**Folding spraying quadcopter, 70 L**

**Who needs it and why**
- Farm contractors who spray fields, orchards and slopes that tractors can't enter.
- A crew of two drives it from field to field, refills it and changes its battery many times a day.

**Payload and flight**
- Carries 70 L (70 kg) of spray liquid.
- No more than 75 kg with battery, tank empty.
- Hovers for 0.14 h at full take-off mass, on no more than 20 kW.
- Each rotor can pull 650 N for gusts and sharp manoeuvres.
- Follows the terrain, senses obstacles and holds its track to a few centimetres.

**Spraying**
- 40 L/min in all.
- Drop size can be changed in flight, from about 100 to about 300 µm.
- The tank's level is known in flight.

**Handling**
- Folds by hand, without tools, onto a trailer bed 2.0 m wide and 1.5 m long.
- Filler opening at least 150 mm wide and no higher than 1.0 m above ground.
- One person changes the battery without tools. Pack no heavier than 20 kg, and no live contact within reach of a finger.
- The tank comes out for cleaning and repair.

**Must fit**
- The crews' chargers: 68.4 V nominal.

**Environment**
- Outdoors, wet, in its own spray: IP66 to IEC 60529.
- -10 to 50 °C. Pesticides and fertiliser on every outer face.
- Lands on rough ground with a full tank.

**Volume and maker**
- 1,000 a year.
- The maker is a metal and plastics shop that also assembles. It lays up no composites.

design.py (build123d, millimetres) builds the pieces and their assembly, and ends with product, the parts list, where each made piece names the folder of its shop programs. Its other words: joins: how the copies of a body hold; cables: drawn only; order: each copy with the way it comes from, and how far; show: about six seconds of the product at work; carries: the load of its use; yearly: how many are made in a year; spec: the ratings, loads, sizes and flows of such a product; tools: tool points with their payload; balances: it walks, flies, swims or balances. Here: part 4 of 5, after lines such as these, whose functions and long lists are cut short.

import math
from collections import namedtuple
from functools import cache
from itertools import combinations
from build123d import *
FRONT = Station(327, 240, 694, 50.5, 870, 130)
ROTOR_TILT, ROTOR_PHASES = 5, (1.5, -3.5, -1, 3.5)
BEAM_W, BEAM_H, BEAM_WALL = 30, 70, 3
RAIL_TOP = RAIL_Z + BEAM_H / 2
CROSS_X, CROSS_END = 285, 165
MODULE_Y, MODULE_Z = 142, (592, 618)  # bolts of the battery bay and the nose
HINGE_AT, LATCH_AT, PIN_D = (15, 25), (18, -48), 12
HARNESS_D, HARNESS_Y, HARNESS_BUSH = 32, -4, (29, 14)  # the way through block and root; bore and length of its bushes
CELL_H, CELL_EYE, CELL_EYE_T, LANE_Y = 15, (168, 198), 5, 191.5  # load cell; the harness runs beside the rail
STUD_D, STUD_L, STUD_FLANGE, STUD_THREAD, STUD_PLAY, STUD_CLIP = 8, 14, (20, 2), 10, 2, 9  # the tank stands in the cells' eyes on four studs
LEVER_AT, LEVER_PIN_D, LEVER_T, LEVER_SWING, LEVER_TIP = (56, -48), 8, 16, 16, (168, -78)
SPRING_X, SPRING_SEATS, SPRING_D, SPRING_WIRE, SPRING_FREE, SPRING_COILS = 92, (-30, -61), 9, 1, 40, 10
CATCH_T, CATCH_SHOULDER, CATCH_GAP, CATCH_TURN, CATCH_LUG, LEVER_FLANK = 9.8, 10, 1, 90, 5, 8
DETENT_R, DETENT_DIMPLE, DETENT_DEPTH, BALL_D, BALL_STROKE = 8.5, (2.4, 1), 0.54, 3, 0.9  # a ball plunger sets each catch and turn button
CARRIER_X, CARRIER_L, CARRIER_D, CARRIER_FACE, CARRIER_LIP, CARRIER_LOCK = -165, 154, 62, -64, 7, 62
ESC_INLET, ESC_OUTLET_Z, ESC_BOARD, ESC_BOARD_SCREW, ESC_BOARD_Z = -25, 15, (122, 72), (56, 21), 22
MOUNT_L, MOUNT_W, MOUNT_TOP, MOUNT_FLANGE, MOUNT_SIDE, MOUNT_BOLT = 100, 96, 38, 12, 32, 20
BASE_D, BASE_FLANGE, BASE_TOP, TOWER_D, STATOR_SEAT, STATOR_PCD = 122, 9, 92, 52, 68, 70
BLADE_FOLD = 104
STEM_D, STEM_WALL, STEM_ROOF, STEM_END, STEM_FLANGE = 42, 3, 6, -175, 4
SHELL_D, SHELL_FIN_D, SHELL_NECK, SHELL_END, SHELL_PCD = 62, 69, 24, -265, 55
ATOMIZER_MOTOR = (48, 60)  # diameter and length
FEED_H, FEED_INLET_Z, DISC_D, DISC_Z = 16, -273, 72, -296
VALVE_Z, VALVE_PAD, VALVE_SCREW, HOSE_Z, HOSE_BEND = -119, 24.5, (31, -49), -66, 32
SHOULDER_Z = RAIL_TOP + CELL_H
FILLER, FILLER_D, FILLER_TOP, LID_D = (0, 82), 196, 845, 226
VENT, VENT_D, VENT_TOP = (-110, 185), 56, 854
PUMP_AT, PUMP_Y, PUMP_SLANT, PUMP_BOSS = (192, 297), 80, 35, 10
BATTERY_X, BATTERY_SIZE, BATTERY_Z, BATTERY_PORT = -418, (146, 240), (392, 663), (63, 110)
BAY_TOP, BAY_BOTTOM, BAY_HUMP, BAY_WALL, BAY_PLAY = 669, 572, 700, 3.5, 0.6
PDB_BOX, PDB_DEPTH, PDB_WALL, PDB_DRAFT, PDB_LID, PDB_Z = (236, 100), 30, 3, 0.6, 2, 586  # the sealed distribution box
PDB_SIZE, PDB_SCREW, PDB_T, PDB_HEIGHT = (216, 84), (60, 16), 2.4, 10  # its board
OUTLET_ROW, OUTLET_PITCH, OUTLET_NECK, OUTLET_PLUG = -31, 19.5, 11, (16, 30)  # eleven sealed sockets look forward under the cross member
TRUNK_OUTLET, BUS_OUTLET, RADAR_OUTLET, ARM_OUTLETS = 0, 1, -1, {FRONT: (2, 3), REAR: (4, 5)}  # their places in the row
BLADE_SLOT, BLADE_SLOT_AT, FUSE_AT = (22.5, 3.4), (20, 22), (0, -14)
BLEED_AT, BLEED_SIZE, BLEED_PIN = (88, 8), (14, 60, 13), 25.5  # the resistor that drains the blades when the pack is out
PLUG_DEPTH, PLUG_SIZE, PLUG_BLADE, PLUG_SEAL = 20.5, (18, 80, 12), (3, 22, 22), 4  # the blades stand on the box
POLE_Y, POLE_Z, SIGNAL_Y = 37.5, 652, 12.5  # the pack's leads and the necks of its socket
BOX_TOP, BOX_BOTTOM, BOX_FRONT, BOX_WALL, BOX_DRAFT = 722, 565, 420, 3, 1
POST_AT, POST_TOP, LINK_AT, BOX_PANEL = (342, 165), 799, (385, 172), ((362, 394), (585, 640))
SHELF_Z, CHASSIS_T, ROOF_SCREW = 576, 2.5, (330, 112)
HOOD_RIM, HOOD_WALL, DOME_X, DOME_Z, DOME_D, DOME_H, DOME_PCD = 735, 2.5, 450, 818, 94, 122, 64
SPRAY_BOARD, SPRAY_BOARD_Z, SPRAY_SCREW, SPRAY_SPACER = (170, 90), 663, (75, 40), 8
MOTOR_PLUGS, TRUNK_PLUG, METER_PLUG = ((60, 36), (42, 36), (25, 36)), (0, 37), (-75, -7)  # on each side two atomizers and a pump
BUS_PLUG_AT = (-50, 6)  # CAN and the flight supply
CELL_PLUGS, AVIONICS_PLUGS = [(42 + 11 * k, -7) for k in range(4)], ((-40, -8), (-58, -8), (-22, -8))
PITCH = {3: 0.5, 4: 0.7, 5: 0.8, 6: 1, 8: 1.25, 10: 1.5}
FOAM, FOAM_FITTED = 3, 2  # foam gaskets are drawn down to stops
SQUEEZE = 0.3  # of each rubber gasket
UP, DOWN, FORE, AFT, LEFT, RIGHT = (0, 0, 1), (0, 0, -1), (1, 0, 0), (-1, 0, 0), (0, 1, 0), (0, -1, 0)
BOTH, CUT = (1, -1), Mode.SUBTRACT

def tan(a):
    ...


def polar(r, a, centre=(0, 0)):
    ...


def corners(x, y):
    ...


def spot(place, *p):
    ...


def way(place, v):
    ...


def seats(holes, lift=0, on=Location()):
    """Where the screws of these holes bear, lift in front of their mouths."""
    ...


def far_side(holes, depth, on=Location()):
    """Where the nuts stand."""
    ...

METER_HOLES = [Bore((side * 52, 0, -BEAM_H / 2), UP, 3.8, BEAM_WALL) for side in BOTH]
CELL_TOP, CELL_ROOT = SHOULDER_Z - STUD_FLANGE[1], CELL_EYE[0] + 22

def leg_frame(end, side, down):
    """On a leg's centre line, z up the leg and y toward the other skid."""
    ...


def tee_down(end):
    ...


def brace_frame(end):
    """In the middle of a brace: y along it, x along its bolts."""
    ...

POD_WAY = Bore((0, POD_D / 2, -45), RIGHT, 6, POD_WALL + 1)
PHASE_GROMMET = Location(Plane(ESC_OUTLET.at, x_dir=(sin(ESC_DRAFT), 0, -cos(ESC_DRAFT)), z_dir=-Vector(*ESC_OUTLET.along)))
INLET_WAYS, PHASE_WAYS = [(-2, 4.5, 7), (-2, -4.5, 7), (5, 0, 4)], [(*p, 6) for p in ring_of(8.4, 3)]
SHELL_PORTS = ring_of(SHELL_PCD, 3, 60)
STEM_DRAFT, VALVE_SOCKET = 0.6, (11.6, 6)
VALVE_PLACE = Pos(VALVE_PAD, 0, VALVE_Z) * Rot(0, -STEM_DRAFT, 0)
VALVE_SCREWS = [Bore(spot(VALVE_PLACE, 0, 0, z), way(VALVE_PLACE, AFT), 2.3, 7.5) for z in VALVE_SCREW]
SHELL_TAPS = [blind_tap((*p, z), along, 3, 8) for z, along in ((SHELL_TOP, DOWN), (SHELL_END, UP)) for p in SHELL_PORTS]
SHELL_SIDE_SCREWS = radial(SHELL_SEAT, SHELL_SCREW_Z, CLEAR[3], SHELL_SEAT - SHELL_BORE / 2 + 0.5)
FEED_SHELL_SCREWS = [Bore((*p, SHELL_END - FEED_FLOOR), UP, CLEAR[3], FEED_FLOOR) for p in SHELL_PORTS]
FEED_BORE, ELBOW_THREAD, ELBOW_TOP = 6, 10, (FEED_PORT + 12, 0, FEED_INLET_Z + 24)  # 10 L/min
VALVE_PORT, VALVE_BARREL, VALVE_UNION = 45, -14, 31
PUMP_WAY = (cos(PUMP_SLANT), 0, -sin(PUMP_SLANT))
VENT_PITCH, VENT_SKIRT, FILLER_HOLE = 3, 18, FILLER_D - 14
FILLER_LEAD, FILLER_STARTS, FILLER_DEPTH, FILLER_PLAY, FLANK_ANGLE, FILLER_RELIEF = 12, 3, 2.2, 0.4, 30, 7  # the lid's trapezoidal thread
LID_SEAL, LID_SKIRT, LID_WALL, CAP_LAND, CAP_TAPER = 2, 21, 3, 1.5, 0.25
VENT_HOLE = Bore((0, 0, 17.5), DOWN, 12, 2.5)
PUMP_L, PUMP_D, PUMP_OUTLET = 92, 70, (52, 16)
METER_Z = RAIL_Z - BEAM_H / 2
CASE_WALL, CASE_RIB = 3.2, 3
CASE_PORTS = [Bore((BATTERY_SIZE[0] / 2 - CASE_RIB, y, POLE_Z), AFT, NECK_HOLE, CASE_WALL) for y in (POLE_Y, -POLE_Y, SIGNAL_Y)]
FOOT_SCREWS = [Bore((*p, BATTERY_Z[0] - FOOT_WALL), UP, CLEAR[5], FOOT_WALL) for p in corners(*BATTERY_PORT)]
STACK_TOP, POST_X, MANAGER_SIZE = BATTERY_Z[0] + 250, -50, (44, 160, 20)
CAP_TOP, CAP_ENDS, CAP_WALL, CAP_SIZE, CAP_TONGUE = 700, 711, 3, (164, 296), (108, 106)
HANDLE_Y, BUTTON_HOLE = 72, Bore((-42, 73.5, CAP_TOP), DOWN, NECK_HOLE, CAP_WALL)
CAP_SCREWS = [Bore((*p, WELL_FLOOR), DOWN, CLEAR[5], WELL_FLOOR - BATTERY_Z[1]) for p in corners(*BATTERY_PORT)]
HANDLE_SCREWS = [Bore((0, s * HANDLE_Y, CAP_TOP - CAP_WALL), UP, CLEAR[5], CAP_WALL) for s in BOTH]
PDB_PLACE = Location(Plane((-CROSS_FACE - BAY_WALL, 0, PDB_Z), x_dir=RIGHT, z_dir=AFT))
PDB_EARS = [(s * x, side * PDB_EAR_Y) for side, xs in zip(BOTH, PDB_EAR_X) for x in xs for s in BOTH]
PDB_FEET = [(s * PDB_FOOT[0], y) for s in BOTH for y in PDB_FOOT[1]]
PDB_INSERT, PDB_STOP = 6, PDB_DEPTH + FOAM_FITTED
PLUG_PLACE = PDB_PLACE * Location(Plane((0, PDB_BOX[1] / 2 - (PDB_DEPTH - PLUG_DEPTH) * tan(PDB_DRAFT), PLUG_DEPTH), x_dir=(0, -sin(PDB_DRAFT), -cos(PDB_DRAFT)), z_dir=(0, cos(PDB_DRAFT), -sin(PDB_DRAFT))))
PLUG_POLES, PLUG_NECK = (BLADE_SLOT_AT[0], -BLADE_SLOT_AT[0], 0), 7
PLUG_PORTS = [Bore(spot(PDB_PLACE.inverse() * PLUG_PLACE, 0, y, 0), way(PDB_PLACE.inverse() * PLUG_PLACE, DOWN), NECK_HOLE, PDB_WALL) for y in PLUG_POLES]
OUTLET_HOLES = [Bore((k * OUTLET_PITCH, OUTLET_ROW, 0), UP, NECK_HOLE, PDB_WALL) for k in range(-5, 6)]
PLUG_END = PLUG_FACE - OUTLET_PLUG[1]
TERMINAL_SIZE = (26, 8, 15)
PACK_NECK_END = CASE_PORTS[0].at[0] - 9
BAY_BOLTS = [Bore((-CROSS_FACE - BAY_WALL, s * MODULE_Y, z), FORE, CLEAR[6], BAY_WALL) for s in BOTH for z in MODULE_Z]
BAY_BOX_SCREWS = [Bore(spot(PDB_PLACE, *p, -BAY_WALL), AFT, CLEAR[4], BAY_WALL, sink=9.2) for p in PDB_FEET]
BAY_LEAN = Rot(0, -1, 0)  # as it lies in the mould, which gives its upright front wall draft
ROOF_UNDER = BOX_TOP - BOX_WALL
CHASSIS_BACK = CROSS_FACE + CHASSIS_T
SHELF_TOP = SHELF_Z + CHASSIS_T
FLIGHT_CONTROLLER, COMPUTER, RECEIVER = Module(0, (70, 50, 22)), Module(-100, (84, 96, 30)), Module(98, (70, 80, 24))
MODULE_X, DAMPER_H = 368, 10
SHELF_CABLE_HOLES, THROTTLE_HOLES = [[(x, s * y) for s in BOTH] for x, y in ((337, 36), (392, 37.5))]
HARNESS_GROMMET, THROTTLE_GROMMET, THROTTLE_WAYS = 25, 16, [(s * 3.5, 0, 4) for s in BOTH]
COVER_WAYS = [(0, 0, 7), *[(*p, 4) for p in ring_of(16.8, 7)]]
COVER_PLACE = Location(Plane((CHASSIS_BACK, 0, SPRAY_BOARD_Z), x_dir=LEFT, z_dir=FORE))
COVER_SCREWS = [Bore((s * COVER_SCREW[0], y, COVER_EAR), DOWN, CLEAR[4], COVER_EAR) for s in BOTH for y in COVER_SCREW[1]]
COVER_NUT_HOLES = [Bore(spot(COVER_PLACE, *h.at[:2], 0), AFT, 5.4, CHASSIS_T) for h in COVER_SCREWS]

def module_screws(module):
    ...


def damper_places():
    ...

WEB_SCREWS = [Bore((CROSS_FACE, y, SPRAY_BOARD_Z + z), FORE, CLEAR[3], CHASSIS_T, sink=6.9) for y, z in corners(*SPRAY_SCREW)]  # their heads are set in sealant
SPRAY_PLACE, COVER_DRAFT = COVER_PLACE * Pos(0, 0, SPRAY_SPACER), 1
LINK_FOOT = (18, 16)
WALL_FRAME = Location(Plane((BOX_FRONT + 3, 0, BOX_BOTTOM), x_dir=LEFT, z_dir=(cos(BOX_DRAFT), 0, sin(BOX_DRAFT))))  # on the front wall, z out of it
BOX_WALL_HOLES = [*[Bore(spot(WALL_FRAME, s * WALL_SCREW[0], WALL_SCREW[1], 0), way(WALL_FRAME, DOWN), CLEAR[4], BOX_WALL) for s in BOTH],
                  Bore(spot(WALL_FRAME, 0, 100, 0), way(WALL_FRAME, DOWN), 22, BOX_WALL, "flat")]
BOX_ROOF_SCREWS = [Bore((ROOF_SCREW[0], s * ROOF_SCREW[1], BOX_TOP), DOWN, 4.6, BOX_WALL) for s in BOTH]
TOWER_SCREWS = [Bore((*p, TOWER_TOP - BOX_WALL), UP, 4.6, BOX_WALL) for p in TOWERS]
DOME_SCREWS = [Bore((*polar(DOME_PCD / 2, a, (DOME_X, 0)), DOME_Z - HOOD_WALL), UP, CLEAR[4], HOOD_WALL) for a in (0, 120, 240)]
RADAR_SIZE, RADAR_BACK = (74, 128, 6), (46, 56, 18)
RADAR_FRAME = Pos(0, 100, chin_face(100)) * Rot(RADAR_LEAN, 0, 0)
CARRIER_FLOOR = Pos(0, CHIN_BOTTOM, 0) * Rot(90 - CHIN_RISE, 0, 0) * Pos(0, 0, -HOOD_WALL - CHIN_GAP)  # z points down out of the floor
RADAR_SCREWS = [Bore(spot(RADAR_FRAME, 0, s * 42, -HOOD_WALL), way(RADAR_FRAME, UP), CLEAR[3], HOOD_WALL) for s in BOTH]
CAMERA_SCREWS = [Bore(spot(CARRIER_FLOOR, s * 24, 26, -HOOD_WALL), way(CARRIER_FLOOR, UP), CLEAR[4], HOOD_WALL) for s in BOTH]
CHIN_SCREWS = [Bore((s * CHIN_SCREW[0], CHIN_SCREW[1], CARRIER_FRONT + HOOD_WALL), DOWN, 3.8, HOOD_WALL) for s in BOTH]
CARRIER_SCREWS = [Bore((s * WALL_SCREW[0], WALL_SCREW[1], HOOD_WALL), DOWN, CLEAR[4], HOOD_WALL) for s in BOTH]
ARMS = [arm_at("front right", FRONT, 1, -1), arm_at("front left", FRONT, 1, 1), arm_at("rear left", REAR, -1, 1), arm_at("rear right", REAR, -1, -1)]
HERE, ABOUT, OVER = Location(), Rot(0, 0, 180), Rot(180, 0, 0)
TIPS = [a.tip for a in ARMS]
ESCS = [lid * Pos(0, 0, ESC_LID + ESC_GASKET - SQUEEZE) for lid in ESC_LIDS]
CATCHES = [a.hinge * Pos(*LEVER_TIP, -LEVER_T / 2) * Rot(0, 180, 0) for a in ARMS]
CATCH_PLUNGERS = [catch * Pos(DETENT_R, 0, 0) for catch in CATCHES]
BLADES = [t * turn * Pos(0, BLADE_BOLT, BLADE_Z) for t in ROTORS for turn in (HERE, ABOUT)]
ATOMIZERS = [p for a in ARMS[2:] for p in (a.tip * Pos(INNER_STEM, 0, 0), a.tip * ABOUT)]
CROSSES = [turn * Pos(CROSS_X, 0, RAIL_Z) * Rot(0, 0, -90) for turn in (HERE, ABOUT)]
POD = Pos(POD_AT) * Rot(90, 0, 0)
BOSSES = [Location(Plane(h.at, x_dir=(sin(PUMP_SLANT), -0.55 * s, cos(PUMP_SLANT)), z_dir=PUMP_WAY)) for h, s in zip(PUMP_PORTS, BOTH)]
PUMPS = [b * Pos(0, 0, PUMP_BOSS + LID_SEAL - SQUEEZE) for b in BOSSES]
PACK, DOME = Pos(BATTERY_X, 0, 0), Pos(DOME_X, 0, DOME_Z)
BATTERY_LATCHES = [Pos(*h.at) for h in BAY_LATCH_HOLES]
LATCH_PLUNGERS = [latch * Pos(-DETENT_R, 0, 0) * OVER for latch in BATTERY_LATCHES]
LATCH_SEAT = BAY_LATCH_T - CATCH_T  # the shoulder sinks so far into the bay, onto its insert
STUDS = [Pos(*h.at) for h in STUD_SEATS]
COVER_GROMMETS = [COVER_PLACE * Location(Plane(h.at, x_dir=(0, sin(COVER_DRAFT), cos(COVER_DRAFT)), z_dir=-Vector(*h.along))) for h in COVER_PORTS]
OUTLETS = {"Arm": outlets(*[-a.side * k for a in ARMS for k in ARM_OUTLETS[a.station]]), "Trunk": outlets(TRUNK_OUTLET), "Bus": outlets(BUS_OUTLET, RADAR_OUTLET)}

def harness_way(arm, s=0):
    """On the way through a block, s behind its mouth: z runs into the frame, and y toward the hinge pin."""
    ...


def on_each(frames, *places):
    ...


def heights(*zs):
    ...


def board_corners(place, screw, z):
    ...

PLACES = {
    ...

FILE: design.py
    "Shell screw, nylon patch": on_each(ATOMIZERS, *seats(SHELL_TAPS[:3], STEM_FLANGE)), "Feed cap screw, nylon patch": on_each(ATOMIZERS, *seats(FEED_SHELL_SCREWS)),
    "Shell side screw, thread lock": on_each(ATOMIZERS, *seats(SHELL_SIDE_SCREWS)), "Atomizer motor": ATOMIZERS, "Atomizer motor shaft": ATOMIZERS, "Atomizer disc": ATOMIZERS, "Disc nut": on_each(ATOMIZERS, OVER * Pos(0, 0, -DISC_Z)),
    "Spray valve": on_each(ATOMIZERS, VALVE_PLACE), "Valve screw": on_each(ATOMIZERS, *seats(VALVE_SCREWS, 3)),

    "Tank": [HERE], "Filler ring": [Pos(*FILLER, FILLER_TOP)], "Vent neck": [Pos(*VENT, VENT_TOP)], "Filler strainer": [Pos(*FILLER, FILLER_TOP)], "Lid gasket": [Pos(*FILLER, FILLER_TOP)], "Filler lid": [Pos(*FILLER, FILLER_TOP + LID_SEAL - SQUEEZE)],
    "Vent gasket": [Pos(*VENT, VENT_TOP)], "Vent cap": [Pos(*VENT, VENT_TOP + LID_SEAL - SQUEEZE)],
    "Vent valve": [Pos(*VENT, VENT_TOP + LID_SEAL - SQUEEZE) * Pos(*VENT_HOLE.at)], "Pump boss": BOSSES, "Pump gasket": on_each(BOSSES, *heights(PUMP_BOSS)), "Pump": PUMPS, "Pump impeller": PUMPS,
    "Tank insert": on_each(STUDS, OVER), "Tank stud": STUDS, "Tank clip": [Location(Plane((a * CELL_EYE[0], b * CELL_EYE[1], SHOULDER_Z - STUD_CLIP), x_dir=(a, 0, 0), z_dir=(0, 0, a * b))) for a, b in corners(1, 1)],
    "Flow meter": [HERE], "Meter screw": seats(METER_HOLES, 3, CROSSES[0]),

    "Battery bay": [BAY_LEAN.inverse()], "Module bolt": [turn * Pos(CROSS_X - BEAM_W / 2, s * MODULE_Y, z) * Rot(0, -90, 0) for turn in (HERE, ABOUT) for s in BOTH for z in MODULE_Z],
    "Bay washer": far_side([h._replace(along=AFT) for h in BAY_BOLTS], 0), "Bay nut": far_side([h._replace(along=AFT) for h in BAY_BOLTS], 1.6),
    "Nose nut": [Pos(CHASSIS_BACK, s * MODULE_Y, z) * Rot(0, 90, 0) for s in BOTH for z in MODULE_Z],
    "Distribution box": [PDB_PLACE], "Box insert": [PDB_PLACE * Pos(*p) * OVER for p in PDB_FEET], "Bay screw, nylon patch": seats(BAY_BOX_SCREWS),
    "Distribution board": [PDB_PLACE * Pos(0, 0, PDB_HEIGHT)], "Distribution screw": board_corners(PDB_PLACE, PDB_SCREW, PDB_HEIGHT + PDB_T),
    "Battery terminal": [PDB_PLACE * Pos(s * BLADE_SLOT_AT[0], BLADE_SLOT_AT[1], PDB_HEIGHT + PDB_T) for s in BOTH],
    "Bleed resistor": [PDB_PLACE * Pos(*BLEED_AT, PDB_HEIGHT + PDB_T)],
    **{f"{name} {half}": places for name, places in OUTLETS.items() for half in ("socket", "plug")}, "Outlet nut": on_each([PDB_PLACE], *seats(OUTLET_HOLES)),
    "Distribution gasket": [PDB_PLACE * Pos(0, 0, PDB_DEPTH)], "Distribution lid": [PDB_PLACE * Pos(0, 0, PDB_STOP)], "Distribution lid screw": [PDB_PLACE * Pos(*p, PDB_STOP + PDB_LID) for p in PDB_EARS],
    "Battery plug": [PLUG_PLACE], "Plug nut": far_side(PLUG_PORTS, PDB_WALL, PDB_PLACE), "Plug seal": [PLUG_PLACE * Pos(0, 0, PLUG_SIZE[2])],
    "Latch insert": on_each(BATTERY_LATCHES, *heights(LATCH_SEAT)), "Battery latch": BATTERY_LATCHES, "Latch plunger, thread lock": LATCH_PLUNGERS, "Latch ball": LATCH_PLUNGERS,
    "Latch screw, nylon patch": on_each(BATTERY_LATCHES, *heights(LATCH_SEAT)), "Power button": [PACK * Pos(*BUTTON_HOLE.at)], "Button nut": far_side([BUTTON_HOLE], CAP_WALL, PACK),
    "Battery case": [PACK], "Battery foot": [PACK], "Cell stack": [PACK], "Battery manager": [PACK], "Battery cap": [PACK], "Battery handle": [PACK], "Battery socket": [PACK],
    "Battery socket nut": far_side(CASE_PORTS, CASE_WALL, PACK), "Battery gasket": [PACK * Pos(0, 0, BATTERY_Z[1])], "Battery sealing washer": seats(CAP_SCREWS, 0, PACK),
    "Battery screw, nylon patch": seats(CAP_SCREWS, 1, PACK) + seats(FOOT_SCREWS, 0, PACK), "Handle screw, nylon patch": seats(HANDLE_SCREWS, 0, PACK),

    "Nose chassis": [HERE], "Shelf grommet": [Pos(*p, SHELF_TOP) for p in SHELF_CABLE_HOLES], "Flight controller": [HERE], "Perception computer": [HERE], "Receiver": [HERE], "Damper": [Pos(*p, SHELF_TOP) for p in damper_places()],
    "Damper screw, nylon patch": [Pos(*p, SHELF_Z) * OVER for p in damper_places()], "Shelf screw, thread lock": [Pos(*p, SHELF_Z) * OVER for p in module_screws(COMPUTER) + module_screws(RECEIVER)],
    "Spray board": [SPRAY_PLACE], "Spray board spacer": board_corners(SPRAY_PLACE, SPRAY_SCREW, -SPRAY_SPACER),
    "Spray board screw, nylon patch": board_corners(SPRAY_PLACE, SPRAY_SCREW, 1.6), "Web screw, nylon patch": seats(WEB_SCREWS),
    "Spray cover": [COVER_PLACE], "Cover gasket": [COVER_PLACE * Pos(0, 0, FOAM_FITTED - FOAM)], "Cover grommet": COVER_GROMMETS, "Cover nut": far_side(COVER_NUT_HOLES, CHASSIS_T),
    "Cover screw, nylon patch": seats(COVER_SCREWS, 0, COVER_PLACE), "Throttle grommet": [Pos(*p, SHELF_TOP) for p in THROTTLE_HOLES],
    "Link antenna": [Pos(LINK_AT[0], s * LINK_AT[1], SHELF_TOP) for s in BOTH],
    "Antenna": [Pos(POST_AT[0], s * POST_AT[1], ROOF_UNDER) for s in BOTH], "Antenna nut": [Pos(x, s * y, z) * OVER for x, y, z in ((*POST_AT, ROOF_UNDER - CHASSIS_T), (*LINK_AT, SHELF_Z)) for s in BOTH],
    "Roof nut": far_side(BOX_ROOF_SCREWS, BOX_WALL + CHASSIS_T), "Nose box": [HERE], "Roof screw, nylon patch": seats(BOX_ROOF_SCREWS), "Hood": [HERE], "Hood seal": [Pos(0, 0, BOX_TOP)], "Hood screw": seats(TOWER_SCREWS), "Lidar": [DOME], "Lidar screw, nylon patch": seats(DOME_SCREWS),
    "Chin carrier": [WALL_FRAME], "Wall screw": seats(CARRIER_SCREWS, 0, WALL_FRAME), "Wall nut": far_side(BOX_WALL_HOLES[:2], BOX_WALL), "Chin": [WALL_FRAME], "Chin screw": seats(CHIN_SCREWS, 0, WALL_FRAME),
    "Forward radar": [WALL_FRAME * RADAR_FRAME], "Radar screw, nylon patch": seats(RADAR_SCREWS, 0, WALL_FRAME), "Camera": [WALL_FRAME * CARRIER_FLOOR], "Camera screw, nylon patch": seats(CAMERA_SCREWS, 0, WALL_FRAME),
}


def placed(name, shape):
    return [at * shape for at in PLACES[name]]


def share(name, k=0, parts=1):
    """The numbers of the k-th of so many equal shares of a piece's copies."""
    count = len(PLACES[name]) // parts
    return range(k * count, (k + 1) * count)


def of(names, k=0, parts=1):
    return [f"{name}-{i + 1}" for name in ([names] if isinstance(names, str) else names) for i in share(name, k, parts)]


def put(name, along=UP, travel=60, k=0, parts=1):
    """Steps that bring copies from the side named, in their own frames; those that come the same way go in together."""
    steps = {}
    for i in share(name, k, parts):
        steps.setdefault(tuple(round(v, 6) + 0 for v in way(PLACES[name][i], along)), []).append(f"{name}-{i + 1}")
    return [{"put": names, "from": v, "travel": travel} for v, names in steps.items()]


def unit(name, steps, along, travel, **more):
    """Builds a group aside, and brings it in."""
    return [{"group": name, "steps": steps}, {"put": ["@" + name], "from": along, "travel": travel, **more}]


def together(names, along, travel):
    return [{"put": names, "from": along, "travel": travel}]


def blade_of(k):
    return of("Blade anticlockwise" if ARMS[k].hand < 0 else "Blade clockwise", k // 2, 2)


def tube_of(k):
    return f"Arm tube {ARMS[k].name}-1"


BLOCKS = ["Front block right-1", "Front block left-1", "Rear block-1", "Rear block-2"]


def atomizer_steps(i):
    def my(name, along=UP, travel=40):
        return put(name, along, travel, i, 4)

    head = [*my("Atomizer shell"), *my("Feed cap", DOWN), *my("Feed cap screw, nylon patch"), *together(of(["Atomizer motor", "Atomizer motor shaft"], i, 4), way(ATOMIZERS[i], UP), 130),
            *my("Shell side screw, thread lock"), *my("Inlet elbow", FORE), *my("Atomizer disc", DOWN), *my("Disc nut")]
    shell_screws = [{"put": [name], "path": [way(ATOMIZERS[i], (0, 0, 14)), way(ATOMIZERS[i], (*p, 0))]} for name, p in zip(of("Shell screw, nylon patch", i, 4), SHELL_PORTS)]
    return [*my("Hose bush", DOWN), *my("Atomizer stem", DOWN), *my("Stem screw, nylon patch", UP, 150), *unit(f"atomizer {i + 1}", head, way(ATOMIZERS[i], DOWN), 40), *shell_screws, *my("Spray valve", FORE), *my("Valve screw")]


def arm_steps(k):
    arm = ARMS[k]

    def my(name, along=UP, travel=50):
        return put(name, along, travel, k, 4)

    def bearing(j, along):
        return together(of(["Bearing outer ring", "Bearing inner ring"], 2 * k + j, 8), way(arm.tip, along), 40)

    out, up = way(arm.root, FORE), way(arm.tip, UP)
    # The rotor goes in whole: its shaft is 11 mm into the upper bearing before the magnets reach the stator.
    rotor = [*my("Motor shaft"), *my("Motor bell"), *my("Lower clamp"), *my("Clamp screw, thread lock"), *my("Magnet ring", DOWN, 60), *my("Ring screw, thread lock")]
    motor = [*my("Motor base"), *bearing(0, DOWN), *my("Bearing circlip", DOWN), *my("Bearing spacer"), *my("Preload washer"), *bearing(1, UP), *my("Stator"), *my("Stator screw, thread lock"),
             *unit(f"{arm.name} bell", rotor, up, 70), *my("Shaft washer"), *my("Shaft screw, thread lock")]
    controller = [*my("Controller case"), *my("Phase grommet"), *my("Controller board", DOWN), *my("Controller board screw, nylon patch"), *my("Controller gasket", DOWN),
                  *unit(f"{arm.name} lid", [*my("Controller lid"), *my("Inlet grommet")], way(ESCS[k], DOWN), 30)]
    steps = [*my("Arm root"), *my("Hinge bush"), *my("Root bush", DOWN), *my("Stop screw, thread lock"), *together([tube_of(k)], out, 100), *my("Root screw, thread lock"),
             *put("Collar", FORE, 820, 2 * k, 8), *put("Collar", FORE, 340, 2 * k + 1, 8), *my("Controller carrier", FORE, 320),
             *my("Collar screw, nylon patch"), *my("Carrier screw, thread lock"), *my("Lip screw, thread lock"), *my("Cable bush"), *my("Motor mount", FORE, 110), *my("Mount bolt", UP, 90), *my("Mount nut"),
             *unit(f"{arm.name} motor", motor, up, 40), *my("Motor screw, thread lock"), *my("Guard left", LEFT, 110), *my("Guard right", RIGHT, 110), *my("Guard screw, nylon patch", UP, 70),
             *unit(f"{arm.name} controller", controller, way(ESCS[k], UP), 40), *my("Controller screw, nylon patch"), *[step for i in (2 * k - 4, 2 * k - 3) if k > 1 for step in atomizer_steps(i)],
             *my("Latch spring"), *my("Latch lever", RIGHT), *my("Lever screw"), *my("Lever nut"), *my("Safety catch"), *my("Catch screw, thread lock"),
             *together(of(["Catch plunger, thread lock", "Catch ball"], k, 4), way(CATCHES[k], DOWN), 30)]
    bushes = [step for j in (2 * k, 2 * k + 1) for step in put("Block bush", DOWN, 110, j, 8)]
    return [*bushes, *unit(f"{arm.name} arm", steps, out, 60), *my("Hinge pin", UP, 110), *my("Hinge circlip", DOWN, 20), *my("Latch pin", UP, 110), *my("Latch circlip", DOWN, 20)]


def blade_steps(k):
    up, washers = way(TIPS[k], UP), of("Blade washer", k, 4)
    return [*put("Blade bush", UP, 40, k, 4), *together(washers[0::2], up, 40), *together(blade_of(k), up, 40), *put("Blade spring", UP, 40, k, 4), *together(washers[1::2], up, 40),
            *[step for name in ("Upper clamp", "Blade bolt washer", "Blade bolt, thread lock") for step in put(name, UP, 50, k, 4)]]


def frame_steps():
    rear = [*together(["Cross member-2"], UP, 10), *together(["Rear block-1"], LEFT, 60), *together(["Rear block-2"], RIGHT, 60)]
    pod = [*put("Terrain radar"), *put("Pod tube", UP, 160), *put("Pod cap", DOWN), *put("Pod radar screw, nylon patch")]
    rear_brace = [*put("Rear brace"), *unit("pod", pod, RIGHT, 320), *put("Pod screw")]

    def skid(j, name):
        tees = put("Brace tee", UP, 340, j, 2)
        legs = [f"Leg socket {a}-{n}" for a, n in ((("left", 1), ("right", 2)), (("right", 1), ("left", 2)))[j]]
        return [*put(name), *tees, *[{"put": [leg], "from": way(PLACES[leg[:-2]][int(leg[-1]) - 1], UP), "travel": 80} for leg in legs]]

    gear = [*skid(0, "Skid left"), *put("Front brace", RIGHT), *unit("rear brace", rear_brace, RIGHT, 60), *unit("right skid", skid(1, "Skid right"), RIGHT, 60),
            *put("Leg bolt"), *put("Leg nut"), *put("Brace bolt"), *put("Brace nut")]
    board = [*put("Distribution board"), *put("Battery terminal"), *put("Bleed resistor"), *[step for name in OUTLETS for step in put(f"{name} socket", DOWN)]]
    box = [*put("Distribution box"), *put("Box insert"), *put("Battery plug"), *put("Plug nut", UP, 10), *put("Plug seal"), *unit("distribution", board, AFT, 60), *put("Distribution screw"), *put("Outlet nut"),
           *put("Distribution gasket"), *put("Distribution lid"), *put("Distribution lid screw")]
    bay = [*put("Battery bay"), *put("Latch insert"), *unit("distribution box", box, DOWN, 130), *put("Bay screw, nylon patch")]
    return [*together(["Cross member-1"], UP, 10), *put("Front block left", LEFT), *put("Front block right", RIGHT), *together(of("Side rail"), AFT, 60), *unit("rear end", rear, AFT, 60),
            *put("Beam screw, thread lock"), *put("Load cell left"), *put("Load cell right"), *put("Load cell screw, nylon patch"), *put("Arm rest", LEFT), *put("Rest screw"), *put("Rest cord"),
            *put("Flow meter", DOWN), *put("Meter screw"), *unit("landing gear", gear, DOWN, 40), *put("Socket screw, thread lock", UP, 22),
            *unit("bay", bay, AFT, 40), *put("Module bolt", UP, 60, 1, 2), *put("Bay washer", UP, 20), *put("Bay nut", UP, 20)]


def nose_steps():
    controller = [*put("Flight controller"), *put("Damper", DOWN)]
    board = [*put("Spray board"), *put("Spray board spacer", DOWN), *put("Spray board screw, nylon patch", UP, 20)]
    lid = [*put("Spray cover"), *put("Cover gasket", DOWN), *put("Cover grommet", UP, 20)]
    chassis = [*put("Nose chassis"), *put("Roof nut", UP, 20), *put("Cover nut", UP, 20), *put("Antenna"), *put("Antenna nut", UP, 20, 0, 2), *put("Shelf grommet", UP, 20), *put("Throttle grommet", UP, 20),
               *unit("spray board", board, FORE, 130), *put("Web screw, nylon patch", UP, 20), *unit("spray cover", lid, FORE, 130), *put("Cover screw, nylon patch"), *put("Link antenna"), *put("Antenna nut", UP, 20, 1, 2)]
    hood = [*put("Hood"), *put("Lidar"), *put("Lidar screw, nylon patch")]
    tray, chin = [*put("Chin carrier"), *put("Camera"), *put("Camera screw, nylon patch", UP, 140)], [*put("Chin"), *put("Forward radar"), *put("Radar screw, nylon patch")]
    cover = [*put("Nose box"), *unit("tray", tray, way(WALL_FRAME, UP), 40), *put("Wall screw", UP, 80), *put("Wall nut", UP, 20), *unit("chin", chin, way(WALL_FRAME, UP), 60), *put("Chin screw"),
             *put("Hood seal", UP, 100), *unit("hood", hood, UP, 80), *put("Hood screw", UP, 70)]
    return [*unit("chassis", chassis, FORE, 40), *put("Module bolt", UP, 60, 0, 2), *put("Nose nut", UP, 20), *put("Perception computer", FORE, 100), *put("Receiver", FORE, 100), *put("Shelf screw, thread lock"),
            *unit("controller", controller, FORE, 100), *put("Damper screw, nylon patch"), *unit("nose cover", cover, UP, 240), *put("Roof screw, nylon patch")]


def payload_steps():
    pumps = [step for i in range(2) for step in together(of(["Pump", "Pump impeller"], i, 2), PUMP_WAY, 25)]
    cap = [*put("Battery cap"), *put("Battery handle"), *put("Handle screw, nylon patch"), *put("Power button"), *put("Button nut")]
    pack = [*put("Battery foot"), *put("Battery case"), *put("Battery screw, nylon patch", UP, 40, 1, 2), *put("Cell stack", UP, 300), *put("Battery socket", FORE), *put("Battery socket nut", UP, 20), *put("Battery manager"),
            *put("Battery gasket"), *unit("battery cap", cap, UP, 60), *put("Battery sealing washer"), *put("Battery screw, nylon patch", UP, 60, 0, 2)]
    tank = [*put("Tank"), *put("Tank insert", UP, 20), *put("Tank stud", DOWN, 20), *put("Pump boss"), *put("Filler ring"), *put("Vent neck"), *put("Filler strainer", UP, 110),
            *unit("lid", [*put("Filler lid"), *put("Lid gasket", DOWN)], UP, 30, lead=FILLER_LEAD, at=(*FILLER, FILLER_TOP)), *unit("vent", [*put("Vent cap"), *put("Vent gasket", DOWN), *put("Vent valve")], UP, 40)]
    plugs = [step for name in OUTLETS for step in put(f"{name} plug", DOWN, 20)]
    plungers = [step for i in range(2) for step in together(of(["Latch plunger, thread lock", "Latch ball"], i, 2), UP, 20)]
    return [*plugs, *unit("tank", tank, UP, 480), *put("Tank clip", AFT, 30), *put("Pump gasket", UP, 25), *pumps, *unit("battery", pack, UP, 350), *put("Battery latch"), *put("Latch screw, nylon patch"), *plungers]


# ---------------------------------------------------------------- Cables and hoses
TUCKED = 564  # cable ties hold them at this height under the frame, and are not drawn


def route(d, finish, *points):
    """A cable through corners (body, point), each rounded to three and a half diameters, or to a radius of its own, where the legs allow."""
    bodies, ps, radii = [p[0] for p in points], [Vector(*p[1]) for p in points], [p[2] if len(p) > 2 else 3.5 * d for p in points]
    legs = [(q - p).normalized() for p, q in zip(ps, ps[1:])]
    cuts = [0, *[r * tan(a.get_angle(b) / 2) for r, a, b in zip(radii[1:], legs, legs[1:])], 0]
    through = [[bodies[0], tuple(ps[0]), tuple(legs[0])]]
    for i in range(1, len(ps) - 1):
        cut = cuts[i] * min(1, *[0.98 * (ps[j + 1] - ps[j]).length / max(cuts[j] + cuts[j + 1], 1e-6) for j in (i - 1, i)])
        through += [[bodies[i], tuple(ps[i] + leg * s * cut), tuple(leg)] for leg, s in ((legs[i - 1], -1), (legs[i], 1))[:1 + (cut > 1)]]
    return {"d": d, "finish": finish, "through": [*through, [bodies[-1], tuple(ps[-1]), tuple(legs[-1])]]}


def fixed(*points, side=1):
    return [("frame", (x, side * y, z)) for x, y, z in points]


def through_hinge(arm, v, z, back):
    """From back behind the block's mouth through the block and the root into the tube, v and z off the middle of the way.

    In the tube the harness lies in four and a half loose turns, which give the 110 mm that folding takes.
    The hoses lie farthest from the pin and bend no tighter than 30."""
    body = f"{arm.name} arm"
    inside = [("frame", spot(harness_way(arm, s), arm.hand * z, v, 0)) for s in (back, 5)]
    turns = [(100 + 24.5 * k, *polar(15, 90 * k + 45)) for k in range(1, 19)]
    return [*inside, *[(body, spot(arm.root, u, arm.hand * (v + 1.5 + dv), z + dz), 35) for u, dv, dz in ((56, HARNESS_Y - 1.5, 0), (94, 0, 0), *turns, (566, 0, 0))]]


def off_outlet(k, x):
    """Forward out of the plug in the k-th place of the row, as far as x."""
    start = spot(PDB_PLACE, -abs(k) * OUTLET_PITCH, OUTLET_ROW, PLUG_END)
    return [start, (x, *start[1:])]


def out_of_nose(j, plug, side=1):
    """From a plug of the spray board down through the j-th way of the cover's grommet, to just under the cross member."""
    x, y = [a + b for a, b in zip(SHELF_CABLE_HOLES[0], COVER_WAYS[j])]
    face, across, z = spot(SPRAY_PLACE, side * plug[0], plug[1], 1.6)
    return [(face, across, z), (x, across, z), (x, y, 628), (x, y, TUCKED - 10)]


def to_rail(z, lane, low=TUCKED):
    """Between the tank and a front block, lane from the middle of the gap, and up behind the rail."""
    return [*[(x + 0.7 * lane, y + 0.7 * lane, low) for x, y in ((288, 120), (250, 158))], (214, LANE_Y, low + 0.6 * (z - low)), (150, LANE_Y, z)]


def arm_cables(k):
    arm, cables = ARMS[k], []
    body, front = f"{arm.name} arm", arm.station is FRONT

    def to_controller(j, finish, start, *way_through):
        across, up, d = INLET_WAYS[j if arm.hand > 0 or j == 2 else 1 - j]
        inlet = [(body, spot(arm.carrier, ESC_INLET + across, y, up)) for y in (4, CARRIER_FACE - 11)]
        cables.append(route(d, finish, *fixed(*start, side=arm.side), *through_hinge(arm, *way_through), *inlet))

    for j, (finish, outlet) in enumerate(zip(("red rubber", "black rubber"), ARM_OUTLETS[arm.station])):
        x, z = -206 - 8 * outlet, 585 - 7.5 * j
        onward = [(x, 130, 555), (-185 - 8 * j, LANE_Y, z), (236, LANE_Y, z), (256 + 8 * j, 188, 640)] if front else [(x, 135, 556)]
        to_controller(j, finish, [*off_outlet(outlet, x), *onward], 1.2, 7 - 14 * j, 76 if front else 95)
    x, y = THROTTLE_HOLES[0][0] + THROTTLE_WAYS[k // 2][0], THROTTLE_HOLES[0][1]
    throttle = [(x, FLIGHT_CONTROLLER.size[1] / 2, 600), (x, y, 600), (x, y, TUCKED - 10)]
    onward = [*to_rail(0, 16)[:1], (256, 172, TUCKED), (262, 178, 640)] if front else [*to_rail(591.2, 11.5), (-214, LANE_Y, 591.2)]
    to_controller(2, "black rubber", throttle + onward, 8, -5.5, 82)
    for (*at, d), (angle, low) in zip(PHASE_WAYS, ((226, -2), (231, 0), (235.5, -7))):
        out, (x, y) = [spot(ESCS[k] * PHASE_GROMMET, *at, z) for z in (-32, 15)], polar(72, angle)
        cables.append(route(d, "black rubber", *[(body, p) for p in (*out, *[spot(arm.tip, x, y * arm.hand, z) for z in (low, STATOR_SEAT - 4)])]))
    # An elastic cord, tied to the harness and hooked on the mount's bolt, draws it back with 20 N as the arm opens. The braided sleeve over the fold is not drawn
    return [*cables, route(3, "black rubber", *[(body, spot(arm.root, u, 0, 0)) for u in (110, arm.station.length - MOUNT_BOLT - 3)])]


def atomizer_cables(i):
    arm, at, j = ARMS[2 + i // 2], ATOMIZERS[i], i % 2
    body, motor = f"{arm.name} arm", SHELL_END + ATOMIZER_MOTOR[1]
    inlet, outlet = [spot(VALVE_PLACE, VALVE_PORT, 0, VALVE_BARREL + s * VALVE_UNION) for s in BOTH]

    def own(*points, bend=()):
        return [(body, spot(at, *p), *bend) for p in points]

    hose = [*[(CROSS_X - 6 + 12 * j, y, METER_Z - 24) for y in (44, 70)], *to_rail(619 - 11 * j, 11 * j - 6, TUCKED - 10), (-205, LANE_Y, 619 - 11 * j)]
    lead = [*out_of_nose(3 + j, MOTOR_PLUGS[j]), *to_rail(600 - 4.4 * j, 4.4 * j - 14), (-214, LANE_Y, 600 - 4.4 * j)]
    return [route(10, "black rubber", *fixed(*hose, side=arm.side), *through_hinge(arm, -7.5, 5.2 - 10.4 * j, 102), *own((0, 2.2, 18), bend=[30]), *own((0, 2.2, HOSE_Z), (inlet[0], 0, HOSE_Z), inlet, bend=[HOSE_BEND])),
            route(4, "black rubber", *fixed(*lead, side=arm.side), *through_hinge(arm, 8, 5.5 - 5.5 * j, 82), *own((0, -5.1, 9), (0, -5.1, -70), (0, -12, -100), (0, -12, motor))),
            route(3, "black rubber", *own((4, 0, motor), (4, 0, VALVE_Z), spot(VALVE_PLACE, -VALVE_SOCKET[1], 0, 0))),
            route(10, "black rubber", *own(outlet, (*outlet[:2], outlet[2] - 17), (*ELBOW_TOP[:2], ELBOW_TOP[2] + 17), ELBOW_TOP))]  # from the valve to the elbow


def nose_cables():
    port, roof, radio, cables = Vector(*BOX_WALL_HOLES[2].at), SHELF_TOP + COMPUTER.size[2] - 2, SHELF_TOP + RECEIVER.size[2] - 2, []

    def lay(d, *points, side=1):
        cables.append(route(d, "black rubber", *fixed(*points, side=side)))

    for j, start in enumerate((((DOME_X, 0, DOME_Z), (DOME_X, 0, port.Z + 5)), (spot(WALL_FRAME * RADAR_FRAME, 0, -3, -RADAR_BACK[2]),),
                               (spot(WALL_FRAME * CARRIER_FLOOR, 0, 26, 0), (port.X + 26, 0, port.Z - 5)))):  # lidar, radar and camera
        z = port.Z + 5 - 5 * j
        lay(4, *start, (port.X - 22, 0, z), (MODULE_X + 15 - 8 * j, COMPUTER.y + 24, z), (MODULE_X + 15 - 8 * j, COMPUTER.y + 24, roof))
    sides = [abs(abs(m.y) - m.size[1] / 2) for m in (FLIGHT_CONTROLLER, COMPUTER, RECEIVER)]
    for plug, wall, (j, side, x, y, z) in zip(AVIONICS_PLUGS, sides, ((1, 1, 372, 42, 597), (2, -1, 369, 38, 590), (2, 1, 369, 43, 588))):  # their supplies
        *start, under = out_of_nose(j, plug, side)
        lay(4, *start, (*under[:2], z), (x, y, z), (x, wall, z), side=side)
    lay(3, (378, sides[2], 595), (378, sides[0], 595))  # the pilot's commands
    lay(4, (390, -70, roof), (390, -70, 626), (390, 68, 626), (390, 68, radio))  # the camera's video
    for s in BOTH:
        post = (POST_AT[0], s * POST_AT[1])
        lay(3, (*post, ROOF_UNDER - 11), (*post, 640), (397, s * 140, 635), (397, RECEIVER.y + s * 15, 635), (397, RECEIVER.y + s * 15, radio))
    (x, y), r, z = LINK_AT, LINK_FOOT[0] / 2, SHELF_TOP + LINK_FOOT[1] / 2
    lay(3, (x, y - r, z), (x, RECEIVER.y + RECEIVER.size[1] / 2, z))
    lay(3, (x - r, -y, z), (361, -y, z), (361, 12 - y, 622), (361, 68, 622), (361, 68, radio))
    return cables


def body_cables():
    cables = []
    for pump, side in zip(PUMPS, BOTH):
        cables.append(route(16, "black rubber", ("frame", spot(pump, PUMP_OUTLET[0], 0, PUMP_OUTLET[1])), ("frame", spot(pump, PUMP_OUTLET[0] + 62, 0, PUMP_OUTLET[1])),
                            *fixed((CROSS_X, 20, METER_Z - 110), (CROSS_X, 20, METER_Z - 49), side=side)))
        cables.append(route(4, "black rubber", *fixed(*out_of_nose(7, MOTOR_PLUGS[2]), (CROSS_X + 12, 36, 420), side=side), ("frame", spot(pump, 60, 0, 60)), ("frame", spot(pump, PUMP_D / 2 - 2, 0, 60))))
        for j, end in enumerate(BOTH):  # load cells
            cell = [(end * (CELL_ROOT + 4), LANE_Y, z) for z in (627, RAIL_TOP + 1.5)]
            lane = to_rail(660, -1.2)[:3] if end > 0 else to_rail(627, -5.4)
            cables.append(route(4, "black rubber", *fixed(*out_of_nose(5 + j, CELL_PLUGS[j + 1 + side], side), *lane, *cell, side=side)))
    for outlet, plug, side in ((TRUNK_OUTLET, TRUNK_PLUG, 1), (BUS_OUTLET, BUS_PLUG_AT, -1)):
        trunk = [*off_outlet(outlet, -244), (-214, 70, 540), (-200, 140, 540), (-150, LANE_Y, 569), *to_rail(569, 5, TUCKED - 2)[::-1]]
        cables.append(route(7, "black rubber", *fixed(*trunk, *out_of_nose(0, plug, side)[::-1], side=side)))
    cables.append(route(4, "black rubber", *fixed(*out_of_nose(1, METER_PLUG, -1), (CROSS_X + 15, 38, 539), side=-1)))  # flow meter
    leg = leg_frame(-1, 1, tee_down(-1))
    pod = [*[spot(POD, *p) for p in ((0, 22, POD_WAY.at[2]), (0, 56, POD_WAY.at[2]), (-17.5, 72, -58), (-17.5, 76, -80))], spot(brace_frame(-1), -13.5, 130, 0), spot(leg, 24, 30, 8), spot(leg, 16, 12, 60), spot(leg, 14, 14, 210)]
    cables.append(route(4, "black rubber", *fixed(*pod, (-256, 50, 530), *off_outlet(RADAR_OUTLET, -256)[::-1])))
    neck = PDB_BOX[1] / 2 - PLUG_NECK
    for s, finish in ((1, "red rubber"), (-1, "black rubber")):  # 70 mm2 all the way: 4.1 A a mm2 in hover
        cables.append(route(12, "copper", *[("frame", spot(PDB_PLACE, -s * BLADE_SLOT_AT[0], y, PLUG_DEPTH)) for y in (neck, BLADE_SLOT_AT[1] + TERMINAL_SIZE[1] / 2)]))
        cables += [route(14, finish, *[("battery", (BATTERY_X + x, s * POLE_Y, POLE_Z)) for x in xs]) for xs in ((POST_X, -MANAGER_SIZE[0] / 2), (MANAGER_SIZE[0] / 2, PACK_NECK_END))]
    cables.append(route(2, "black rubber", *[("frame", spot(PDB_PLACE, 0, y, z)) for y, z in ((neck, PLUG_DEPTH), (BLADE_SLOT_AT[1], PLUG_DEPTH), (BLADE_SLOT_AT[1], PDB_HEIGHT + PDB_T))]))
    for d, *points in ((6, (POST_X, 0, POLE_Z), (-MANAGER_SIZE[0] / 2, 0, POLE_Z)), (4, (MANAGER_SIZE[0] / 2, SIGNAL_Y, POLE_Z), (PACK_NECK_END, SIGNAL_Y, POLE_Z)),
                       (3, (*BUTTON_HOLE.at[:2], CAP_TOP - 14), (*BUTTON_HOLE.at[:2], POLE_Z), (-MANAGER_SIZE[0] / 2, BUTTON_HOLE.at[1], POLE_Z))):  # cell taps, CAN, button
        cables.append(route(d, "black rubber", *[("battery", spot(PACK, *p)) for p in points]))
    return cables

# ---------------------------------------------------------------- Motion
ARM_PIECES = ["Arm root", "Root screw, thread lock", "Stop screw, thread lock", "Root bush", "Hinge bush", "Lever screw", "Lever nut", "Latch spring", "Collar", "Collar screw, nylon patch", "Controller carrier", "Carrier screw, thread lock", "Lip screw, thread lock", "Cable bush", "Controller lid", "Controller gasket",
              "Inlet grommet", "Controller case", "Controller board", "Controller board screw, nylon patch", "Phase grommet", "Controller screw, nylon patch", "Motor mount", "Mount bolt", "Mount nut", "Motor base",
              "Motor screw, thread lock", "Stator", "Stator screw, thread lock", "Bearing outer ring", "Bearing circlip", "Preload washer", "Guard left", "Guard right", "Guard screw, nylon patch"]
ROTOR_PIECES = ["Bearing inner ring", "Bearing spacer", "Motor shaft", "Shaft washer", "Shaft screw, thread lock", "Motor bell", "Magnet ring", "Ring screw, thread lock", "Lower clamp",
                "Clamp screw, thread lock", "Upper clamp", "Blade bush", "Blade washer", "Blade spring", "Blade bolt washer", "Blade bolt, thread lock"]
SPRAY_PIECES = ["Hose bush", "Atomizer stem", "Stem screw, nylon patch", "Atomizer shell", "Feed cap", "Inlet elbow", "Shell screw, nylon patch", "Feed cap screw, nylon patch", "Shell side screw, thread lock", "Atomizer motor", "Spray valve", "Valve screw"]
PACK_PIECES = ["Battery case", "Battery foot", "Cell stack", "Battery manager", "Battery cap", "Battery handle", "Battery socket", "Battery socket nut", "Battery gasket",
               "Battery sealing washer", "Battery screw, nylon patch", "Handle screw, nylon patch", "Power button", "Button nut"]
STOW = 40  # the folded blades are turned so far out from the arm


def stowed(arm):
    """The settings at which an arm is free to fold."""
    return {f"{arm.name} blade A": 90, f"{arm.name} blade B": -90, f"{arm.name} rotor": STOW * arm.hand - ROTOR_PHASES[ARMS.index(arm)], f"{arm.name} catch": CATCH_TURN, f"{arm.name} latch": LEVER_SWING}


def hinge(name, on, moves, place, **more):
    return {"name": name, "type": "hinge", "on": on, "moves": moves, "at": spot(place, 0, 0, 0), "axis": way(place, UP), **more}


def mechanism():
    bodies, joints, stops, drives, springs, followers = {"frame": []}, [], [], [], [], []

    def detent(name, on, ball, place, track):
        """The plunger's own spring pushes its ball out against the track."""
        bodies[name] = [ball]
        joints.append({**hinge(name, on, name, place * OVER), "type": "slide", "range": [DETENT_DEPTH - BALL_STROKE, DETENT_DEPTH]})
        followers.append({"joint": name, "between": [ball, track], "toward": -1})

    for k, arm in enumerate(ARMS):
        n, i = arm.name, k + 1
        bodies |= {f"{n} arm": [*of(ARM_PIECES, k, 4), tube_of(k), *(of(SPRAY_PIECES, k - 2, 2) if k > 1 else [])], f"{n} rotor": of(ROTOR_PIECES, k, 4),
                   f"{n} lever": of(["Latch lever", "Catch screw, thread lock", "Catch plunger, thread lock"], k, 4), f"{n} catch": of("Safety catch", k, 4)}
        first = {**stowed(ARMS[3 - k]), f"{ARMS[3 - k].name} fold": FRONT.fold} if k > 1 else {}
        joints += [hinge(f"{n} fold", "frame", f"{n} arm", arm.hinge * Pos(*HINGE_AT), range=[0, arm.station.fold], after={**first, **stowed(arm)}, holds_by=[f"Latch lever-{i}", f"Latch pin-{i}"]),
                   hinge(f"{n} latch", f"{n} arm", f"{n} lever", arm.hinge * Pos(*LEVER_AT), range=[0, LEVER_SWING], after={f"{n} catch": CATCH_TURN}),
                   hinge(f"{n} catch", f"{n} lever", f"{n} catch", CATCHES[k], range=[0, CATCH_TURN], holds_by=[f"Catch ball-{i}", f"Safety catch-{i}"]),
                   hinge(f"{n} rotor", f"{n} arm", f"{n} rotor", arm.tip * Pos(0, 0, STATOR_SEAT))]
        stops += [{"joint": f"{n} fold", "at": 0, "between": [f"Stop screw, thread lock-{i}", BLOCKS[k]]}, {"joint": f"{n} fold", "at": arm.station.fold, "between": [tube_of(k), f"Arm rest-{1 + (arm.side < 0)}"]},
                  *[{"joint": f"{n} latch", "at": at, "between": [f"Latch lever-{i}", f"Arm root-{i}"]} for at in (0, LEVER_SWING)],
                  *[{"joint": f"{n} catch", "at": at, "between": [f"Safety catch-{i}", f"Latch lever-{i}"]} for at in (0, CATCH_TURN)]]
        detent(f"{n} catch ball", f"{n} lever", f"Catch ball-{i}", CATCH_PLUNGERS[k], f"Safety catch-{i}")
        drives.append({"joint": f"{n} rotor", "by": [f"Stator-{i}", f"Magnet ring-{i}"], "rated": 26, "peak": 55, "speed": 2100 * 6})
        springs.append({"copy": f"Latch spring-{i}", "from": [f"{n} arm", spot(arm.hinge, SPRING_X, SPRING_SEATS[0], 0)], "to": [f"{n} lever", spot(arm.hinge, SPRING_X, SPRING_SEATS[1], 0)]})
        for j, (letter, blade) in enumerate(zip("AB", blade_of(k))):
            bodies[f"{n} blade {letter}"] = [blade]
            joints.append(hinge(f"{n} blade {letter}", f"{n} rotor", f"{n} blade {letter}", BLADES[2 * k + j], range=[-BLADE_FOLD, BLADE_FOLD], holds_by=[*of("Blade spring", 2 * k + j, 8), blade]))
    for i, at in enumerate(ATOMIZERS):
        bodies[f"atomizer {i + 1}"] = of(["Atomizer motor shaft", "Atomizer disc", "Disc nut"], i, 4)
        joints.append(hinge(f"atomizer {i + 1}", f"{ARMS[2 + i // 2].name} arm", f"atomizer {i + 1}", at * Pos(0, 0, SHELL_END)))
        drives.append({"joint": f"atomizer {i + 1}", "by": of(["Atomizer motor", "Atomizer motor shaft"], i, 4), "rated": 0.25, "peak": 0.6, "speed": 18000 * 6})
    for i, at in enumerate(PUMPS):
        bodies[f"impeller {i + 1}"] = of("Pump impeller", i, 2)
        joints.append(hinge(f"pump {i + 1}", "frame", f"impeller {i + 1}", at * Pos(0, 0, 40)))
        drives.append({"joint": f"pump {i + 1}", "by": of(["Pump", "Pump impeller"], i, 2), "rated": 0.2, "peak": 0.45, "speed": 9000 * 6})
    for name, parts, neck, skirt, lead in (("filler lid", ["Lid gasket", "Filler lid"], "Filler ring", LID_SKIRT, FILLER_LEAD), ("vent cap", ["Vent gasket", "Vent cap", "Vent valve"], "Vent neck", VENT_SKIRT, VENT_PITCH)):
        bodies[name] = of(parts)
        joints.append(hinge(name, "frame", name, PLACES[neck][0], type="screw", pitch=lead, range=[0, 360 * skirt / lead], comes_out=True, holds_by=of([parts[0], neck])))
    for i, at in enumerate(BATTERY_LATCHES, 1):
        bodies[f"battery latch {i}"] = [f"Battery latch-{i}", f"Latch plunger, thread lock-{i}"]
        joints.append(hinge(f"battery latch {i}", "frame", f"battery latch {i}", at, holds_by=[f"Latch ball-{i}", "Battery bay-1"]))
        detent(f"battery latch ball {i}", f"battery latch {i}", f"Latch ball-{i}", LATCH_PLUNGERS[i - 1], "Battery bay-1")
    bodies["battery"] = of(PACK_PIECES)
    joints.append({"name": "battery", "type": "slide", "on": "frame", "moves": "battery", "at": (BATTERY_X, 0, BAY_TOP), "axis": UP, "range": [0, 310], "comes_out": True,
                   "after": {"battery latch 1": -90, "battery latch 2": 90}, "holds_by": "hand"})  # lifted part of the way, it slides back onto its plug
    stops.append({"joint": "battery", "at": 0, "between": ["Battery cap-1", "Battery bay-1"]})
    bends = [[cord, tube_of(k)] for k, j in enumerate((3, 1, 0, 2)) for cord in of("Rest cord", j, 4)]
    return {"bodies": bodies, "joints": joints, "stops": stops, "drives": drives, "springs": springs, "followers": followers, "bends": bends}


def joins():
    def each(names, other, how):
        return [[name, other, how] for name in names]

    found = [*each(of("Tank insert"), "Tank-1", "press"), *[[clip, stud, "snap"] for clip, stud in zip(of("Tank clip"), of("Tank stud"))],
             *[[stud, cell, "rests"] for stud, cell in zip(of("Tank stud"), ("Load cell left-1", "Load cell right-1", "Load cell right-2", "Load cell left-2"))],
             *each(of(["Pump boss", "Filler ring", "Vent neck"]), "Tank-1", "weld"), ["Vent valve-1", "Vent cap-1", "snap"],
             ["Lid gasket-1", "Filler lid-1", "press"], ["Vent gasket-1", "Vent cap-1", "press"], ["Filler strainer-1", "Filler ring-1", "rests"],
             *each(of(["Battery terminal", "Bleed resistor", *[f"{name} socket" for name in OUTLETS]]), "Distribution board-1", "solder"), *each(of("Box insert"), "Distribution box-1", "press"),
             ["Distribution gasket-1", "Distribution box-1", "glue"], ["Plug seal-1", "Battery plug-1", "glue"], ["Cover gasket-1", "Spray cover-1", "glue"],  # the foam is self-adhesive
             *each(of("Cover grommet"), "Spray cover-1", "snap"), *each(["Cell stack-1", "Battery case-1"], "Battery foot-1", "glue"), ["Battery manager-1", "Cell stack-1", "glue"],
             ["Hood seal-1", "Nose box-1", "glue"], *each(of(["Shelf grommet", "Throttle grommet"]), "Nose chassis-1", "snap"), *each(of(["Roof nut", "Cover nut"]), "Nose chassis-1", "press"),
             *each(of("Latch insert"), "Battery bay-1", "press")]  # the inserts are melted in, and the battery's case stands in elastic sealant
    found += [[bush, foot, "glue"] for bush, foot in zip(of("Hose bush"), ("Collar-6", "Motor mount-3", "Collar-8", "Motor mount-4"))]
    found += [join for j in range(2) for join in each(of("Rest cord", j, 2), f"Arm rest-{j + 1}", "glue")]
    for k, arm in enumerate(ARMS):
        i = k + 1
        found += each([f"Side rail-{1 + (arm.side < 0)}", f"Cross member-{1 + (arm.end < 0)}", *of("Block bush", k, 4)], BLOCKS[k], "glue")  # epoxy fills the spigots' play
        found += [*each(of(["Arm root", "Controller carrier", "Motor mount"], k, 4), tube_of(k), "glue"), *each(of("Collar", k, 4), tube_of(k), "clamp")]
        found += [*each(of("Hinge bush", k, 4), f"Arm root-{i}", "press"), [f"Root bush-{i}", f"Arm root-{i}", "glue"], [f"Cable bush-{i}", f"Controller carrier-{i}", "glue"]]
        found += [join for pin in ("Hinge", "Latch") for join in ([f"{pin} pin-{i}", BLOCKS[k], "press"], [f"{pin} circlip-{i}", f"{pin} pin-{i}", "snap"])]
        found += [[of("Bearing outer ring", k, 4)[0], f"Motor base-{i}", "press"], [f"Bearing circlip-{i}", f"Motor base-{i}", "snap"]]
        found += [[f"Inlet grommet-{i}", f"Controller lid-{i}", "snap"], [f"Phase grommet-{i}", f"Controller case-{i}", "snap"]]
    return found


def show():
    flying = {**{f"{a.name} rotor": -a.hand * 1440 for a in ARMS}, **{f"atomizer {i}": 3600 for i in range(1, 5)}, "pump 1": 2160, "pump 2": 2160}
    parked = {name: value + flying.get(name, 0) for a in ARMS for name, value in stowed(a).items() if "latch" not in name}
    squeezed = {f"{a.name} latch": LEVER_SWING for a in ARMS}
    front, rear = [{f"{a.name} fold": a.station.fold for a in pair} for pair in (ARMS[:2], ARMS[2:])]
    return [{"move": flying, "seconds": 3, "steady": True}, {"move": parked, "seconds": 1}, {"move": squeezed, "seconds": 0.3}, {"move": front, "seconds": 1.2}, {"move": rear, "seconds": 1.2}]


# ---------------------------------------------------------------- Pieces
BLACK, GREY, DARK, RED = "#17181a paint", "#8b8f9a plastic", "#1d1e23 plastic", "#b0201f plastic"
ANODISED = "#2b2c2f anodised"
AL, AL_HARD, CAST, NYLON, EPDM, SPRING_STEEL = "aluminium 6061-T6", "aluminium 7075-T6", "aluminium A380", "PA6-GF30", "rubber EPDM", "stainless spring steel"


def made(name, material, finish, **more):
    return {name: {"folder": name.lower().replace(" ", "_"), "material": material, "finish": finish, **more}}


def bought(name, sold_as, material, finish, grams, **more):
    return {name: {"bought": sold_as, "material": material, "finish": finish, "grams": grams, **more}}


def standard(size, *names, material="stainless steel A2", finish="blackened steel"):
    return {name: {"bought": size, "material": material, "finish": finish} for name in names}


def thread(d, start, end, male=False, pitch=None):
    return {"male": male, "d": d, "pitch": pitch or PITCH[d], "from": tuple(start), "to": tuple(end)}


def tapped(d, depth, along, *mouths):
    return [thread(d, p, Vector(*p) + Vector(*along) * depth) for p in mouths]
